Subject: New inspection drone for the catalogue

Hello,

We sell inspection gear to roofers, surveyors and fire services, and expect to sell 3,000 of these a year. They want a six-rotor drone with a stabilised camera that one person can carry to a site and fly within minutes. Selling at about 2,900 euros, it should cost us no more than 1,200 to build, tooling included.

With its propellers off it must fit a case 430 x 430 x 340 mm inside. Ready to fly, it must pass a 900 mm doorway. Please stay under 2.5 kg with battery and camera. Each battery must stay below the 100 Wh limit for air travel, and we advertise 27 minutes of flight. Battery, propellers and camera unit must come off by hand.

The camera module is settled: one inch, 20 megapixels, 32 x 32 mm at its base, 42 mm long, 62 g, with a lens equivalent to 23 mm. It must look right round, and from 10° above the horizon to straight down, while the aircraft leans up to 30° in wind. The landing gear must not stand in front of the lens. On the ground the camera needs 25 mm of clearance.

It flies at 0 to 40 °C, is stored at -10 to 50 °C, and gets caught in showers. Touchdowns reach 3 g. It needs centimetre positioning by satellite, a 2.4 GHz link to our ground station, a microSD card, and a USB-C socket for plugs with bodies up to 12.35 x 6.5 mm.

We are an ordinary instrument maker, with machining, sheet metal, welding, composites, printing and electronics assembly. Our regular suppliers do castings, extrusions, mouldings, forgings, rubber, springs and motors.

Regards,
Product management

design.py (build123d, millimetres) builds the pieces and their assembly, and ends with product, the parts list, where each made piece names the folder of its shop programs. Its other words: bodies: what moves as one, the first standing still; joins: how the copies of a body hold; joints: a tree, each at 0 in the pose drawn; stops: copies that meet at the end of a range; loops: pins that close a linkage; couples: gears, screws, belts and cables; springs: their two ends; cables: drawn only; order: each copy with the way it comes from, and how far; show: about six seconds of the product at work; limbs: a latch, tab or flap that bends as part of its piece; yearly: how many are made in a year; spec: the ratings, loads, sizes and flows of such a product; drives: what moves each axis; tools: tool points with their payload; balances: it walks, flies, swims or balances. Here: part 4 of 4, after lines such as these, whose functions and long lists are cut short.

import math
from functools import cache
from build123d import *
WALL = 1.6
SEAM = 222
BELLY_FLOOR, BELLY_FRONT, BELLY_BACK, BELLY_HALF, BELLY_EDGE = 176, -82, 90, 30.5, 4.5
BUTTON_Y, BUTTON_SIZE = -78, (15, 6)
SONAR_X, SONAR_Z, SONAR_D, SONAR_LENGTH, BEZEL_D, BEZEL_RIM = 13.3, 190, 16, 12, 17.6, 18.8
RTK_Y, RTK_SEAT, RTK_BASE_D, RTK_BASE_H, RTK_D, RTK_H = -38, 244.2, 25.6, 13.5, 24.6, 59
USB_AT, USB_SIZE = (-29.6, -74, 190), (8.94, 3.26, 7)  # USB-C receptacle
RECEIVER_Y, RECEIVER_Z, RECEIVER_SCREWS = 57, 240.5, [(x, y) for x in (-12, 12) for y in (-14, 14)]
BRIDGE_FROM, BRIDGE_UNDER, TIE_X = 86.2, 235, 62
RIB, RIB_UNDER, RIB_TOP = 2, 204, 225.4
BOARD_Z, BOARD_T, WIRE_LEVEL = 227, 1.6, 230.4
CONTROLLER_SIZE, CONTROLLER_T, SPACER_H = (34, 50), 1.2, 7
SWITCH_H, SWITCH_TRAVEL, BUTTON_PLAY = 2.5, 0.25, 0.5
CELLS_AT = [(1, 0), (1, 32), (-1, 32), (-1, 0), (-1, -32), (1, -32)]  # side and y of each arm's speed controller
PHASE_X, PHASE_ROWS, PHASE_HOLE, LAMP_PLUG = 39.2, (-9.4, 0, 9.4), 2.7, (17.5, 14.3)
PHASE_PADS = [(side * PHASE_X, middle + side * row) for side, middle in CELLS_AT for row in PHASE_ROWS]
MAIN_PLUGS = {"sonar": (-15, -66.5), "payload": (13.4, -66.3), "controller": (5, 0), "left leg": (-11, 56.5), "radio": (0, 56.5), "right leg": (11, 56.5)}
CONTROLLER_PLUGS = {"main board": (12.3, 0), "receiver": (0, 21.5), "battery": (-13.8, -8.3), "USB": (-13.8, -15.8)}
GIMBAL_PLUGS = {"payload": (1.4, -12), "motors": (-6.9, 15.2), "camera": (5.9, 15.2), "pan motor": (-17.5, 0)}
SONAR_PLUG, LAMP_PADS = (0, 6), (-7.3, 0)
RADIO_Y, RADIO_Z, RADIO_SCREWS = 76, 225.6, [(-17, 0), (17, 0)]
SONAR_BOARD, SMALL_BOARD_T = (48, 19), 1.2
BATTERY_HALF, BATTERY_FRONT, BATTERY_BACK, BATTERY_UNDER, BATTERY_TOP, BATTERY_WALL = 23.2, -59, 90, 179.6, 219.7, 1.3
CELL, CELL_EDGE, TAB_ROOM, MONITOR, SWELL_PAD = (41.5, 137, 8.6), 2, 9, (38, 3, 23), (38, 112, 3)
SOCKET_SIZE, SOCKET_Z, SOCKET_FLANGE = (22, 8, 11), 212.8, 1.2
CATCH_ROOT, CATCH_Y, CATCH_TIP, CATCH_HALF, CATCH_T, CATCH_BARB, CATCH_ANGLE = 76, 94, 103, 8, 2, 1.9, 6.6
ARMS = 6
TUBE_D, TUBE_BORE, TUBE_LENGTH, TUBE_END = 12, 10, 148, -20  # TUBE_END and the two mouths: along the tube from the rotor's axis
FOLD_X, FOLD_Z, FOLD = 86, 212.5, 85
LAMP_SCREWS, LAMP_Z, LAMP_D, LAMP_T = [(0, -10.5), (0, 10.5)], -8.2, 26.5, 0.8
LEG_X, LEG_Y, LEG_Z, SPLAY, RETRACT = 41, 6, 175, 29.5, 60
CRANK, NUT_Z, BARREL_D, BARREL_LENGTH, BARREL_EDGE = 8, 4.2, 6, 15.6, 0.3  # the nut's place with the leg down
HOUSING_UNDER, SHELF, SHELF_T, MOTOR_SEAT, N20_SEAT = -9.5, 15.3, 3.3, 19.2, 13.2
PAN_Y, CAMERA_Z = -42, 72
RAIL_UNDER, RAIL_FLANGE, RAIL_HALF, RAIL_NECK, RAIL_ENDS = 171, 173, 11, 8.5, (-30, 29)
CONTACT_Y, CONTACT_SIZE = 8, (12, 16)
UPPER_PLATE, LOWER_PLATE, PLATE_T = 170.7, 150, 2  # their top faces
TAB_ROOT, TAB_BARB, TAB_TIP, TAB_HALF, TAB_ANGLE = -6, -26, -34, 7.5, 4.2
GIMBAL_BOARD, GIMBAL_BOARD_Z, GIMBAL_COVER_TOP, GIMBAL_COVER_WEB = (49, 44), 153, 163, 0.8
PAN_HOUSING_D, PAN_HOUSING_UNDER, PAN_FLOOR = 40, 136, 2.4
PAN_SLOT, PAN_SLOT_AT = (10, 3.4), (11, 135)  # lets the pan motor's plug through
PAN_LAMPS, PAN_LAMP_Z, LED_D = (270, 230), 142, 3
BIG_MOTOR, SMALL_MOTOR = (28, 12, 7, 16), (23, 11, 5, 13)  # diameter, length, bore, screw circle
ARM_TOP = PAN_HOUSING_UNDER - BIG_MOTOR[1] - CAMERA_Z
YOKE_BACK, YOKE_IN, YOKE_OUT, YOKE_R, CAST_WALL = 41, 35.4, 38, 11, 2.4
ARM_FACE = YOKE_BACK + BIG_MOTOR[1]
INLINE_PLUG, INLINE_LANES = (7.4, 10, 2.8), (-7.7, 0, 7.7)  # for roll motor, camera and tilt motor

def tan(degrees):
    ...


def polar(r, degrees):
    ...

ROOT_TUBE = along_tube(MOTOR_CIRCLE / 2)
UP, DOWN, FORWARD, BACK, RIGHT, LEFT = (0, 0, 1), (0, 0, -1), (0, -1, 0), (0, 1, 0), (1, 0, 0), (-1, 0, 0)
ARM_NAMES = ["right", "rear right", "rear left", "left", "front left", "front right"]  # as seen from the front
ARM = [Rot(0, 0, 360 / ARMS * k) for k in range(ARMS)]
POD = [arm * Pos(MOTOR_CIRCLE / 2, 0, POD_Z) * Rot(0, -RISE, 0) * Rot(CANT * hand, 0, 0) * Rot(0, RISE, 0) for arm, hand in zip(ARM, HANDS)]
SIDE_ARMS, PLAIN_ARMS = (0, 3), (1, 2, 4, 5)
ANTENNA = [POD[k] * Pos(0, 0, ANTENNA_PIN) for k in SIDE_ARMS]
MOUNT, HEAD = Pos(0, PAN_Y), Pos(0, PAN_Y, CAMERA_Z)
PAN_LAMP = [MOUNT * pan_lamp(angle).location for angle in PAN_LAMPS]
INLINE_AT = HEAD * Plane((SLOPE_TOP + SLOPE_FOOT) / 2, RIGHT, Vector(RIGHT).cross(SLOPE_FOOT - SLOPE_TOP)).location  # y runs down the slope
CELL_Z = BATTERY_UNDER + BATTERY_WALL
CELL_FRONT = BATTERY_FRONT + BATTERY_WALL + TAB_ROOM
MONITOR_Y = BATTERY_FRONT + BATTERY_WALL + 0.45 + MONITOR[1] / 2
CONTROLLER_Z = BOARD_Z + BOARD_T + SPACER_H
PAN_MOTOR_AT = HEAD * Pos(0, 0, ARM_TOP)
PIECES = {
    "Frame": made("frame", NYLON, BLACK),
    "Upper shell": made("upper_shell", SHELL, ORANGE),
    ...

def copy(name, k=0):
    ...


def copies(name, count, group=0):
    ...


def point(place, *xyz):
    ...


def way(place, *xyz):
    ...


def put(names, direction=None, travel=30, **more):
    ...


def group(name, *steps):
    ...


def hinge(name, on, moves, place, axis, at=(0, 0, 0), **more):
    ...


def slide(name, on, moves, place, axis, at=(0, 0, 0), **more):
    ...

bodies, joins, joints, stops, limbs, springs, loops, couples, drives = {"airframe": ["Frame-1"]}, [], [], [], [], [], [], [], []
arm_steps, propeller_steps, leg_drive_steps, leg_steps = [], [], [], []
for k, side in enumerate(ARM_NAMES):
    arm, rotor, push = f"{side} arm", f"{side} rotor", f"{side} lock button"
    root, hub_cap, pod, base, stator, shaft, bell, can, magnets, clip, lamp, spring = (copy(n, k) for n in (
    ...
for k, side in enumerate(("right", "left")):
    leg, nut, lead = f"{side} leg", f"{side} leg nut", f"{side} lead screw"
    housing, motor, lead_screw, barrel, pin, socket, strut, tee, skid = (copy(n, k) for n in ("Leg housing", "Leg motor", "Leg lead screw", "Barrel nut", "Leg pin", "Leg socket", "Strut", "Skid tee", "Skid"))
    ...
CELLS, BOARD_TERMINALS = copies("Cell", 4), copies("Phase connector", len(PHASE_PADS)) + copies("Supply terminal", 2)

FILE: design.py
bodies.update({
    "power button": ["Power button-1", "Switch plunger-1"],  # the cap lies loose on the plunger, and only the cap can rise to the shell
    "battery": ["Battery tray-1", "Battery lid-1", *CELLS, "Swelling pad-1", "Battery monitor-1", "Battery socket-1"],
    # What hangs on the dampers sways a little against the upper plate
    "mount": ["Upper damper plate-1", "Payload pads-1", *copies("Damper", 6), "Lower damper plate-1",
              *copies("Anti-drop pin", 2), *copies("Anti-drop clip", 2), *copies("Status lamp", 2),
              "Gimbal board-1", "Gimbal cover-1", *copies("Gimbal cover screw", 4), "Pan housing-1",
              *copies("Pan housing screw", 4), "Slip ring-1", "Pan motor stator-1", *copies("Pan stator screw", 4)],
    "pan arm": ["Pan arm-1", "Pan motor rotor-1", "Slip ring rotor-1", *copies("Pan rotor screw", 4), *copies("Gimbal plug", 3),
                "Pan arm lower cover-1", "Pan arm rear cover-1", *copies("Lower cover screw", 2),
                *copies("Rear cover screw", 2), "Roll motor stator-1", *copies("Roll stator screw", 4), "Cable bush-1"],
    "yoke": ["Yoke-1", "Roll motor rotor-1", *copies("Roll rotor screw", 4), *copies("Side cap", 2),
             *copies("Side cap screw", 4), "Tilt motor stator-1", *copies("Tilt stator screw", 4), "Tilt pin-1",
             "Tilt bearing inner ring-1", "Cable bush-2"],
    "camera": ["Camera bracket-1", "Tilt motor rotor-1", *copies("Cheek screw", 8), "Tilt bearing housing-1",
               "Tilt bearing outer ring-1", "Camera module-1", *copies("Sensor screw", 4), "Image processor-1",
               "Camera rear shell-1", *copies("Bracket screw", 2), "Camera front shell-1", *copies("Camera screw", 4), "Trim ring-1", "Lens ring-1"],
})
joins += [
    ["Canopy band-1", "Upper shell-1", "glue"], ["RTK radome-1", "RTK base-1", "glue"],
    ["RTK helix-1", "RTK base-1", "glue"], ["Power switch-1", "Main board-1", "solder"],
    *([copy("Sonar bezel", k), other, "glue"] for k in range(2) for other in ("Lower shell-1", copy("Sonar transducer", k))),
    *([transducer, "Sonar board-1", "solder"] for transducer in copies("Sonar transducer", 2)),
    ["Battery lid-1", "Battery tray-1", "weld"], *([a, b, "glue"] for a, b in zip([*CELLS, "Swelling pad-1"], ["Battery tray-1", *CELLS])),
    ["Battery monitor-1", "Battery tray-1", "glue"], ["Battery socket-1", "Battery tray-1", "glue"], ["USB socket-1", "Lower shell-1", "glue"],
    *([terminal, "Main board-1", "solder"] for terminal in BOARD_TERMINALS),
    *([copy("Anti-drop clip", k), copy("Anti-drop pin", k), "snap"] for k in range(2)),
    *([lamp, "Pan housing-1", "glue"] for lamp in copies("Status lamp", 2)), *([plug, "Pan arm-1", "glue"] for plug in copies("Gimbal plug", 3)),
    ["Payload contacts-1", "Payload rail-1", "glue"], ["Payload pads-1", "Upper damper plate-1", "glue"],
    *([damper, plate, "snap"] for damper in copies("Damper", 6) for plate in ("Upper damper plate-1", "Lower damper plate-1")),
    ["Slip ring-1", "Pan housing-1", "glue"], ["Slip ring rotor-1", "Pan arm-1", "glue"],
    ["Tilt bearing outer ring-1", "Tilt bearing housing-1", "press"],
    ["Tilt pin-1", "Yoke-1", "glue"],  # it finds its place in the bearing before the glue sets, so the three bearings of the tilt axis line up
    ["Cable bush-1", "Pan arm-1", "glue"], ["Cable bush-2", "Yoke-1", "glue"], ["Power button-1", "Switch plunger-1", "rests"],
    ["Image processor-1", "Camera bracket-1", "glue"], ["Trim ring-1", "Camera front shell-1", "glue"], ["Lens ring-1", "Camera front shell-1", "glue"],
]
limbs += [
    {"name": "battery catch", "of": "Battery lid-1",
     "box": [[-CATCH_HALF - 0.5, CATCH_ROOT, BATTERY_TOP - CATCH_T - 0.5], [CATCH_HALF + 0.5, CATCH_TIP + 1, SEAM]],
     "at": [0, CATCH_ROOT, BATTERY_TOP - CATCH_T / 2], "axis": list(LEFT), "range": [0, CATCH_ANGLE]},
    {"name": "payload catch", "of": "Upper damper plate-1", "box": [[-TAB_HALF, TAB_TIP - 1, LOWER_PLATE], [TAB_HALF, TAB_ROOT, RAIL_FLANGE]],
     "at": point(MOUNT, 0, TAB_ROOT, UPPER_PLATE - 1), "axis": list(RIGHT), "range": [0, TAB_ANGLE]},
]
joints += [
    slide("battery", "airframe", "battery", Pos(), BACK, (0, BATTERY_FRONT, SOCKET_Z), range=[0, 165],
          comes_out=True, after={"battery catch": CATCH_ANGLE}, holds_by=["battery catch", "Frame-1"]),
    slide("payload", "airframe", "mount", MOUNT, FORWARD, (0, 0, RAIL_FLANGE), range=[0, 60],
          comes_out=True, after={"payload catch": TAB_ANGLE}, holds_by=["payload catch", "Payload rail-1"]),
    slide("power button", "airframe", "power button", Pos(), DOWN, (0, BUTTON_Y, BOARD_Z + BOARD_T),
          range=[-BUTTON_PLAY, SWITCH_TRAVEL], holds_by=["Power switch-1", "Switch plunger-1"]),
    hinge("pan", "mount", "pan arm", PAN_MOTOR_AT, UP),
    hinge("roll", "pan arm", "yoke", HEAD, BACK, (0, YOKE_BACK, 0), range=[-35, 35]),
    hinge("tilt", "yoke", "camera", HEAD, RIGHT, range=[-45, 125]),  # 10 up to 90 down from the horizon, with the aircraft leaning 35 either way
]
stops += [{"joint": "power button", "at": at, "between": pair}
          for at, pair in ((-BUTTON_PLAY, ["Power button-1", "Upper shell-1"]), (SWITCH_TRAVEL, ["Switch plunger-1", "Power switch-1"]))]
stops += [{"joint": "battery", "at": 0, "between": ["Battery lid-1", "Frame-1"]},
          {"joint": "payload", "at": 0, "between": ["Upper damper plate-1", "Payload rail-1"]}]
drives += [{"joint": axis.lower(), "by": [f"{axis} motor stator-1", f"{axis} motor rotor-1"], "rated": rated, "peak": 1.6 * rated, "speed": 200}
           for axis, rated in (("Pan", 0.05), ("Roll", 0.05), ("Tilt", 0.025))]

order = [
    put("Frame-1"), put("Battery plug-1", DOWN), put(copies("Plug screw", 2), UP), *arm_steps, put(copies("Cable tie", ARMS), UP), *leg_drive_steps,
    group("lower shell", put("Lower shell-1"), put("Payload contacts-1", DOWN), put("Payload rail-1", DOWN),
          put(copies("Rail screw", 4), UP, 60), put(copies("Sonar bezel", 2), FORWARD), put("USB socket-1", LEFT, 12),
          group("sonar", put("Sonar board-1"), put(copies("Sonar transducer", 2), FORWARD)), put("@sonar", path=[[0, 16, 0], [0, 0, 50]])),
    put("@lower shell", DOWN, 70),
    group("main board", put("Main board-1"), put(["Power switch-1", "Switch plunger-1"], UP), put(BOARD_TERMINALS, UP, 10)),
    put("@main board", UP), put(copies("Main board screw", 4), UP),
    put(copies("Damping spacer", 4), UP), put("Flight controller-1", UP),
    put(copies("Stack screw", 4), UP), put("Radio-1", UP), put(copies("Radio screw", 2), UP),
    group("upper shell", put("Upper shell-1"), put("Canopy band-1", UP), put("Power button-1", DOWN),
          put("RTK receiver-1", DOWN), put(copies("Receiver screw", 4), DOWN),
          group("RTK antenna", put("RTK base-1"), put("RTK helix-1", UP), put("RTK radome-1", UP, 60), put("RTK seal-1", DOWN, 10)),
          put("@RTK antenna", UP), put(copies("RTK screw", 3), DOWN, 40)),
    put("@upper shell", UP, 60), put(copies("Hull screw", 6), DOWN, 50), *leg_steps,
    group("gimbal",
          put("Pan housing-1"), *(put(copy("Status lamp", k), way(at, *DOWN), 6) for k, at in enumerate(PAN_LAMP)),
          put(["Pan motor stator-1", "Pan motor rotor-1"], DOWN),
          put(copies("Pan stator screw", 4), UP), put(["Slip ring-1", "Slip ring rotor-1"], UP, 40),
          put("Lower damper plate-1", UP), put(copies("Pan housing screw", 4), UP),
          put("Gimbal board-1", UP), group("upper plate", put("Upper damper plate-1"), put("Payload pads-1", UP)),
          put("Gimbal cover-1", UP), put(copies("Gimbal cover screw", 4), UP),  # the pads' lead is first plugged in through the cover's slot
          put(copies("Damper", 6), UP), put("@upper plate", UP), put(copies("Anti-drop pin", 2), UP, 40), put(copies("Anti-drop clip", 2), LEFT, 10),
          put("Pan arm-1", DOWN), put(copies("Pan rotor screw", 4), DOWN), put("Pan arm lower cover-1", DOWN, 10), put(copies("Lower cover screw", 2), DOWN),
          put(["Roll motor stator-1", "Roll motor rotor-1"], FORWARD), put(copies("Roll stator screw", 4), BACK), put("Cable bush-1", BACK),
          put("Yoke-1", FORWARD), put(copies("Roll rotor screw", 4), FORWARD), put("Cable bush-2", FORWARD),
          group("camera", put("Camera bracket-1"), put("Tilt bearing housing-1", LEFT), put(copies("Cheek screw", 4, 1), RIGHT, 10),
                put(["Tilt motor stator-1", "Tilt motor rotor-1"], RIGHT), put(copies("Cheek screw", 4), LEFT, 10),
                put(["Tilt bearing outer ring-1", "Tilt bearing inner ring-1"], LEFT),
                put("Camera module-1", FORWARD), put(copies("Sensor screw", 4), BACK), put("Image processor-1", BACK),
                put("Camera rear shell-1", BACK, 40), put(copies("Bracket screw", 2), FORWARD, 50),
                put("Camera front shell-1", FORWARD, 50), put(copies("Camera screw", 4), BACK, 40), put("Trim ring-1", FORWARD), put("Lens ring-1", FORWARD)),
          put("@camera", FORWARD, 70), put(copies("Tilt stator screw", 4), RIGHT), put("Tilt pin-1", LEFT),
          put("Side cap-1", RIGHT), put("Side cap-2", LEFT), put(copies("Side cap screw", 2), RIGHT), put(copies("Side cap screw", 2, 1), LEFT),
          # The leads of camera and tilt motor come through the hollow shafts with bare crimp contacts, which then click into their plugs.
          *(put(plug, way(INLINE_AT, *UP), 15) for plug in copies("Gimbal plug", 3)), put("Pan arm rear cover-1", BACK), put(copies("Rear cover screw", 2), BACK)),
    put("@gimbal", FORWARD, 120),
    group("battery", put("Battery tray-1"), *(put(cell, UP, 50) for cell in CELLS),
          put("Swelling pad-1", UP), put("Battery monitor-1", UP, 50), put("Battery socket-1", UP), put("Battery lid-1", UP)),
    put("@battery", BACK, 175), *propeller_steps,
]


def run(body, place, *points):
    return [(body, (place * Pos(*p)).position) for p in points]


def cable(d, colour, *runs):
    """A lead that runs straight from corner to corner of its runs, and bends at four diameters' radius where its legs leave room."""
    owners, points = zip(*(corner for stretch in runs for corner in stretch))
    legs = [b - a for a, b in zip(points, points[1:])]
    turns = [0, *(tan(a.get_angle(b) / 2) for a, b in zip(legs, legs[1:])), 0]
    radii = [min(4 * d, leg.length / (a + b + 1e-6)) for leg, a, b in zip(legs, turns, turns[1:])]
    reaches = [0, *(turn * min(before, after) for turn, before, after in zip(turns[1:], radii, radii[1:])), 0]
    stations = []
    for k, leg in enumerate(legs):
        heading = leg.normalized()
        ends = [(owners[k], points[k] + heading * reaches[k]), (owners[k + 1], points[k + 1] - heading * reaches[k + 1])]
        if (ends[1][1] - ends[0][1]).length < 0.3:
            ends = ends[:1] if k == 0 else ends[1:]
        stations += [[body, [round(v, 2) + 0 for v in p], [round(v, 3) + 0 for v in heading]] for body, p in ends]
    return {"d": d, "finish": f"{colour} rubber", "through": stations}


def ribbon(d, *stretches):
    """stretches: each a run, after the way from its middle to its outermost core."""
    # A lead has more cores than its two outermost, supply and return, which stand at its true width
    return [cable(d, colour, [(body, p + Vector(across) * side) for across, stretch in stretches for body, p in stretch]) for side, colour in ((1, "red"), (-1, "black"))]


def inside(*points):
    return run("airframe", Pos(), *points)


def in_pack(*points):
    return run("battery", Pos(), *points)


def on_mount(*points):
    return run("mount", MOUNT, *points)


def from_plug(plug, outward, level, reach):
    """Out of a socket's mouth and straight on."""
    return [(plug[0] + outward[0] * d, plug[1] + outward[1] * d, level) for d in (2.5, reach)]


def through_arm(k, lane, end):
    """Through the tie, down between the cheeks in a loop that the fold draws out, over the hinge pin and along the tube."""
    near, far, foot, tube_axis = TIE_X + 5.5, TIE_X + 15.5, FOLD_Z - 2, ARM[k] * ROOT_TUBE.location
    return (run("airframe", ARM[k], (TIE_X - 7, lane, WIRE_LEVEL), (near, lane, WIRE_LEVEL), (near, lane, foot), (far, lane, foot))
            + run(f"{ARM_NAMES[k]} arm", ARM[k], (far, lane, foot + 9))
            + run(f"{ARM_NAMES[k]} arm", tube_axis, (lane, 1.2, TUBE_END - TUBE_LENGTH), (*end, TUBE_END - 2)))


def under_gimbal_board(plug, outward):
    """From a plug on the gimbal board, down through its notch."""
    mouth, bend = from_plug(plug, outward, GIMBAL_LEVEL, 6.4)
    return on_mount(mouth, bend, (*bend[:2], GIMBAL_BOARD_Z - 0.8))


def to_inline_plug(lane, x):
    """From the slip ring's rotor along the pan arm."""
    return (run("pan arm", HEAD, (lane / 5, 0, ARM_TOP - CAST_WALL), (lane / 5, 0, 46.8), (lane, 9, 46.8), (lane, 31, 47.4), (x, 37.6, 47))
            + run("pan arm", INLINE_AT, (x, -INLINE_PLUG[1] / 2 - 3, 1.4), (x, -INLINE_PLUG[1] / 2, 1.4)))


def from_inline_plug(x, lane, y):
    """Down the back of the pan arm, between the cover's posts."""
    return (run("pan arm", INLINE_AT, (x, INLINE_PLUG[1] / 2, 1.4), (x, INLINE_PLUG[1] / 2 + 2.5, 1.4))
            + run("pan arm", HEAD, (lane, y, 21.5), (lane, y, 12)))


def through_yoke(layer):
    """From the roll motor's shaft round the yoke, in its channel."""
    return run("yoke", HEAD, (-layer, 42, 0), (-layer, 37.2 - layer, 0), (17.5 - layer, 37.2 - layer, 0), (29.2 - layer, 28 - layer, 0),
               (33.6 - layer, 20.5, 0), (34.1 - layer, 16.5, 0))


PLUG_LEVEL, OVER_RIBS, OVER_WIRES = BOARD_Z + BOARD_T + 1.5, (RIB_TOP + BOARD_Z) / 2, WIRE_LEVEL + 3.2
CONTROLLER_LEVEL, GIMBAL_LEVEL = CONTROLLER_Z + CONTROLLER_T + 1.5, GIMBAL_BOARD_Z + SMALL_BOARD_T + 1.5
SLIP_RING_TOP, CONTACT_AT = PAN_HOUSING_UNDER + PAN_FLOOR + 1, PAN_Y + CONTACT_Y
MONITOR_BACK, MONITOR_TOP, SOCKET_UNDER = MONITOR_Y + MONITOR[1] / 2, CELL_Z + MONITOR[2], SOCKET_Z - SOCKET_SIZE[2] / 2
TABS = [(13 * (-1) ** k, CELL_Z + (k + 0.5) * CELL[2]) for k in range(4)]  # x and z of each cell's plus; its minus is at -x
ALONG_X, ALONG_Y, ALONG_Z = (Vector(axis) for axis in (RIGHT, BACK, UP))

# Supply: battery, 4 cells, 15.2 V, 6.2 Ah, 13 A in hover, through its 100 A protection module, the blade connector and two posts to the main board.
#   The module watches all five taps of the stack, and reports the current on the data blades; the flight controller holds it to 80 A by the throttle.
#   15.2 V rail: six speed controllers (12 A peak each), two leg bridges (0.9 A each, pulsed to 12 V), payload (2.3 A at most, behind a
#   2.6 A resettable fuse and a switch that is on with the 5 V rail).
#   5 V rail, 3 A converter on the main board: flight controller, radio, RTK receiver, sonar, leg encoders, and each lamp behind its own resistor.
#   It latches itself on, and only the flight controller's OFF line ends that. Each board makes its own 3.3 V.
#   Gimbal board: 15.2 V to its three motor drivers (0.4 A each), and a 5 V 3 A converter for the camera.
# Rotor motors: sensorless; each has its speed controller on the main board, three bullet connectors and three phase wires through the arm.
# Lamps: one data line from the flight controller; two twisted pairs through each arm.
# Leg motors and their encoders: an H-bridge each on the main board, a six-core lead. At power-up each leg finds its lower stop with a low current.
# Sonar: its own board, a five-core lead to the main board. RTK helix: coaxial lead to the receiver.
# Receiver and compass, battery data and USB: a lead each to the flight controller.
# Radio: a lead to the main board, and a coaxial lead through each side arm to its antenna.
# Pan motor, its encoder and the status lamps: a lead from the gimbal board. Roll and tilt motors, their encoders and the camera: slip ring,
#   a plug each in the pan arm, then wires of 0.45 mm side by side through the hollow shafts.
# Stop: the power button and the ground station's stop button go to the flight controller, which shuts off all speed controllers. There are no brakes or fans.
cables = []
for k, (side, middle) in enumerate(CELLS_AT):
    arm, fan = f"{ARM_NAMES[k]} arm", 1 if k in SIDE_ARMS else -1
    for n, colour in enumerate(("red", "yellow", "black")):  # motor phases
        lane = 1.6 * (n - 1) * fan
        cables.append(cable(1.5, colour, inside((*PHASE_PADS[3 * k + n], WIRE_LEVEL)),
                            through_arm(k, lane, (lane, 1)), run(arm, POD[k], (-14, lane, -3.2), (-9.6, lane, -0.9))))
    for pair, colour in ((-1, "white"), (1, "black")):  # lamp: each is a twisted pair
        x, y, lane = side * LAMP_PLUG[0], middle + side * (LAMP_PLUG[1] + pair), 2.85 * pair
        over = run("airframe", ARM[k], (TIE_X - 13, lane, WIRE_LEVEL + 1.7)) if k % 3 != 1 else []
        cables.append(cable(0.9, colour, inside(*from_plug((x, y), (side, 0), PLUG_LEVEL, 5.4)),
                            inside((x + 9.5 * side, y, WIRE_LEVEL + 1.7)) if over else [], over, through_arm(k, lane, (lane, -0.6)),
                            run(arm, POD[k], (-13, lane, -6.6), (LAMP_PADS[0], 2.2 * pair, LAMP_Z + 0.4))))
for n, (k, s) in enumerate(zip(SIDE_ARMS, (1, -1))):
    side = ARM_NAMES[k]
    # radio antenna: over the boards, away from the phases' solder joints
    cables.append(cable(1.13, "grey", inside((s * 15, 68, RADIO_Z + 1.7), (s * 19.5, 65, RADIO_Z + 3), (s * 24, 56, OVER_WIRES), (s * 44, 22, OVER_WIRES), (s * 49, 7, WIRE_LEVEL + 1.5)),
                        through_arm(k, s * 3.95, (s * 2.9, -2.4)), run(f"{side} arm", POD[k], (-14.5, s * 1.5, -7.6), (-10, 0, -11.2), (-4, -1, -11), (-0.2, -1, -11.4), (0, -1, -15)),
                        run(f"{side} antenna", ANTENNA[n], (0, -1.7, 2.5), (0, -1.7, -1), (0, -0.5, -5.5), (0, -0.5, -13))))
    # leg motor
    mouth, bend = from_plug(MAIN_PLUGS[f"{side} leg"], BACK, PLUG_LEVEL, 6.6)
    cables += ribbon(0.6, (2.5 * ALONG_X, inside(mouth, bend, (*bend[:2], OVER_RIBS))),
                     (1.5 * ALONG_X, inside((s * 13, 49, OVER_RIBS), (s * (LEG_X - CRANK), LEG_Y, OVER_RIBS), (s * (LEG_X - CRANK), LEG_Y, LEG_Z + MOTOR_SEAT + 28.2))))
for k, angle in enumerate(PAN_LAMPS):
    cables += ribbon(0.45, (0.5 * ALONG_Y, under_gimbal_board((GIMBAL_PLUGS["pan motor"][0], -2 - k), LEFT) + on_mount((-7, -2 - k, GIMBAL_BOARD_Z - 0.8))),
                     (Vector(*polar(1.27, angle + 90)), on_mount((*polar(8, angle), PAN_LAMP_Z + 3.5), (*polar(9, angle), PAN_LAMP_Z), (*polar(13, angle), PAN_LAMP_Z))))
cables += [
    # battery: flat tabs from cell to cell and from both ends to the monitor, a tap from each junction; monitor to socket
    *(cable(0.3, "grey", in_pack((x, CELL_FRONT, z), (x, CELL_FRONT - 2, z), (x, CELL_FRONT - 2, z + CELL[2]), (x, CELL_FRONT, z + CELL[2]))) for x, z in TABS[:3]),
    *(cable(0.6, "white", in_pack((1.2 * x, CELL_FRONT, z), (1.2 * x, MONITOR_BACK, z))) for x, z in TABS[:3]),
    cable(0.3, "black", in_pack((-TABS[0][0], CELL_FRONT, TABS[0][1]), (-TABS[0][0], MONITOR_BACK, TABS[0][1]))),
    cable(0.3, "red", in_pack((-15, CELL_FRONT, TABS[3][1]), (-15, MONITOR_Y, TABS[3][1]), (-15, MONITOR_Y, MONITOR_TOP))),
    *(cable(d, colour, in_pack((x, MONITOR_BACK - 0.2, MONITOR_TOP), (x, MONITOR_BACK - 0.2, SOCKET_UNDER)))
      for d, colour, x in ((3.5, "red", -6.6), (3.5, "black", 6.6), (0.6, "white", -1.4), (0.6, "yellow", 1.4))),
    # flight controller: main board, battery data, USB
    *ribbon(0.3, (7.25 * ALONG_Y, inside((MAIN_PLUGS["controller"][0] + 4.4, 0, PLUG_LEVEL - 0.5), (12.5, 0, PLUG_LEVEL - 0.5), (14, 0, PLUG_LEVEL + 2.5), (21.5, 0, PLUG_LEVEL + 2.5),
                                         (21.5, 0, CONTROLLER_LEVEL - 0.5), (CONTROLLER_PLUGS["main board"][0] + 4.4, 0, CONTROLLER_LEVEL - 0.5)))),
    *ribbon(0.6, (ALONG_Y, inside(*from_plug(CONTROLLER_PLUGS["battery"], LEFT, CONTROLLER_LEVEL, 11))),
            (0.6 * ALONG_X, inside((-24.5, -50, OVER_WIRES + 1), (-25, -62, OVER_WIRES), (-25, -62, SEAM + 2.5))),
            (0.6 * ALONG_Y, inside((-17, -58, SEAM + 0.9), (-9, -58, SEAM + 0.9)))),
    *ribbon(0.6, (1.5 * ALONG_Y, inside(*from_plug(CONTROLLER_PLUGS["USB"], LEFT, CONTROLLER_LEVEL, 8.5))),
            (0.6 * ALONG_X, inside((-22.4, -62, OVER_WIRES + 1), (-22.5, -77, WIRE_LEVEL - 1), (-23.6, -77, 205), (-23.6, USB_AT[1], 200), (-23.6, USB_AT[1], USB_AT[2] + USB_SIZE[0] / 2)))),
    # RTK receiver, with a loop that lets the canopy lie beside the hull; its antenna; radio; sonar
    *ribbon(0.6, (2.5 * ALONG_X, inside(*from_plug(CONTROLLER_PLUGS["receiver"], BACK, CONTROLLER_LEVEL, 8))),
            (0.8 * ALONG_Z, inside((21, 36, 236), (21, 66, 236), (-21, 66, 236), (-21, 38, 236), (0, 38, 236))),
            (2.5 * ALONG_X, inside((0, 50, 236), (0, 50, RECEIVER_Z - 1)))),
    cable(1.13, "grey", inside((0, RTK_Y, RTK_SEAT + 7), (0, RTK_Y, RTK_SEAT - 4.2), (0, -15, 242.5), (0, 28, 242.5), (0, RECEIVER_Y - 14, RECEIVER_Z + 0.7))),
    *ribbon(0.6, (3.5 * ALONG_X, inside(*from_plug(MAIN_PLUGS["radio"], BACK, PLUG_LEVEL, 6), (0, RADIO_Y - 10.5, RADIO_Z + 1.4)))),
    *ribbon(0.6, (2 * ALONG_Y, inside(*from_plug(MAIN_PLUGS["sonar"], LEFT, PLUG_LEVEL, 8))), (0.6 * ALONG_Y, inside((-22.5, -73, 224), (-21, -73, 213))),
            (-2 * ALONG_X, inside((0, -71, 205.5), (0, -67.3, 202.8), (0, -67.3, SONAR_Z + SONAR_PLUG[1] + 2.6)))),
    # payload: main board to the contacts, under the battery; pads to the gimbal board, in two slack loops
    *ribbon(0.6, (4.5 * ALONG_Y, inside(*from_plug(MAIN_PLUGS["payload"], RIGHT, PLUG_LEVEL, 10.5))), (1.5 * ALONG_Y, inside((22.5, -75, 224), (21.5, -75, 213))),
            (1.5 * ALONG_X, inside((12, -71, 203), (9, -62.5, 201.5), (0, -62.5, BELLY_FLOOR + WALL + 0.9), (0, CONTACT_AT - 2, BELLY_FLOOR + WALL + 0.9), (0, CONTACT_AT - 2, RAIL_UNDER + 3.85)))),
    *(cable(0.6, colour, on_mount((2 * s, CONTACT_Y, RAIL_UNDER - 3.15), (2 * s, CONTACT_Y, 164.8), (6 * s, 19, 164.8), (15 * s, 19, 164.8), (15 * s, -8, 164.8),
                                  (x, -13, 164.8), (x, -19, 164.8), *from_plug((x, GIMBAL_PLUGS["payload"][1]), FORWARD, GIMBAL_LEVEL, 7)[::-1]))
      for s, colour in ((-1, "red"), (1, "black")) for x in [GIMBAL_PLUGS["payload"][0] + 4.5 * s]),
    # gimbal: slip ring, pan motor, the three plugs, roll motor, tilt motor, camera
    *(core for name, half, x in (("motors", 5.5, -0.5), ("camera", 2.5, 0.5))
      for core in ribbon(0.45, (half * ALONG_X, under_gimbal_board(GIMBAL_PLUGS[name], BACK)), (0.4 * ALONG_X, on_mount((x, 0, GIMBAL_BOARD_Z - 0.8), (x, 0, SLIP_RING_TOP))))),
    *ribbon(0.45, (2 * ALONG_Y, under_gimbal_board((GIMBAL_PLUGS["pan motor"][0], 1.5), LEFT) + on_mount((-6, 2.5, GIMBAL_BOARD_Z - 0.8))),
            (Vector(0.8, 0.8), on_mount((*polar(8, PAN_SLOT_AT[1]), 147.5), (*polar(*PAN_SLOT_AT), 142), (*polar(*PAN_SLOT_AT), PAN_HOUSING_UNDER)))),
    *(core for x, lane, half in zip(INLINE_LANES, (-3.3, 0, 3.3), (1.1, 1.6, 1.1))
      for core in ribbon(0.45, (0.3 * ALONG_X, to_inline_plug(lane, x)[:2]), (half * ALONG_X, to_inline_plug(lane, x)[2:]))),
    *ribbon(0.45, (1.1 * ALONG_X, from_inline_plug(INLINE_LANES[0], -3.3, 57.8) + run("pan arm", HEAD, (-0.6, 57.8, 5), (-0.6, 57.8, 1.7), (-0.6, ARM_FACE, 1.7)))),
    *ribbon(0.45, (1.1 * ALONG_X, from_inline_plug(INLINE_LANES[2], 3.3, 58.6) + run("pan arm", HEAD, (0, 58.6, 0.4), (0, 53, 0.4))),
            (1.1 * ALONG_Z, through_yoke(0.5) + run("yoke", HEAD, (YOKE_IN - 1, SMALL_MOTOR[0] / 2, 0)))),
    *ribbon(0.45, (1.6 * ALONG_X, from_inline_plug(INLINE_LANES[1], 0, 59.4) + run("pan arm", HEAD, (0, 59.4, -0.4), (0, 53, -0.4))),
            (1.6 * ALONG_Z, through_yoke(0) + run("yoke", HEAD, (YOKE_IN + 0.33, 13, 0), (YOKE_IN + 0.33, 0, 0)) + run("camera", HEAD, (18.6, 0, 0))),
            (1.6 * ALONG_X, run("camera", HEAD, (18.9, 5, 8), (19, 9, 14), (19, 16.5, 14))), (1.6 * ALONG_Y, run("camera", HEAD, (14, 16.5, 9), (10.5, 16.5, 8)))),
    *ribbon(0.3, (1.2 * ALONG_Z, run("camera", HEAD, (-16, 8, 14.5), (-18.8, 8, 14.5), (-18.8, 16.5, 14.5), (-14, 16.5, 12), (-10.5, 16.5, 12)))),
]


def flying(turns, **others):
    return {**{f"{side} rotor": 360 * turns for side in ARM_NAMES}, **{name.replace("_", " "): value for name, value in others.items()}}


product = {
    "name": "Hexacopter inspection drone with gimbal camera",
    "yearly": 3000,
    "pieces": PIECES,
    "bodies": bodies,
    "joins": joins,
    "joints": joints,
    "stops": stops,
    "limbs": limbs,
    "springs": springs,
    "loops": loops,
    "couples": couples,
    "drives": drives,
    "tools": [{"on": "Camera module-1", "at": point(HEAD, 0, -30, 0), "payload_kg": 0}],  # the camera is the payload, and the gimbal carries nothing more
    "balances": True,
    "cables": cables,
    "order": order,
    "show": [
        {"light": True, "move": flying(2), "seconds": 1, "steady": True},
        {"move": flying(6, right_leg=RETRACT, left_leg=RETRACT), "seconds": 1.5, "steady": True},
        {"move": flying(10, pan=150, tilt=85, roll=20), "seconds": 1.5, "steady": True},
        {"move": flying(14, pan=360, tilt=0, roll=-20), "seconds": 1.5, "steady": True},
        {"move": flying(17, right_leg=0, left_leg=0, roll=0), "seconds": 1.5, "steady": True},
    ],
    # The mass is an estimate: aircraft with battery 1,850 g, camera 350 g. It is stored at -10 to 50 C, and flown at 0 to 40 C
    "spec": {"grams": 2200, "volts": 15.2, "watts": 200, "run_hours": 0.45, "use": "outdoor", "celsius": [-10, 50], "rpm": 6000},
}
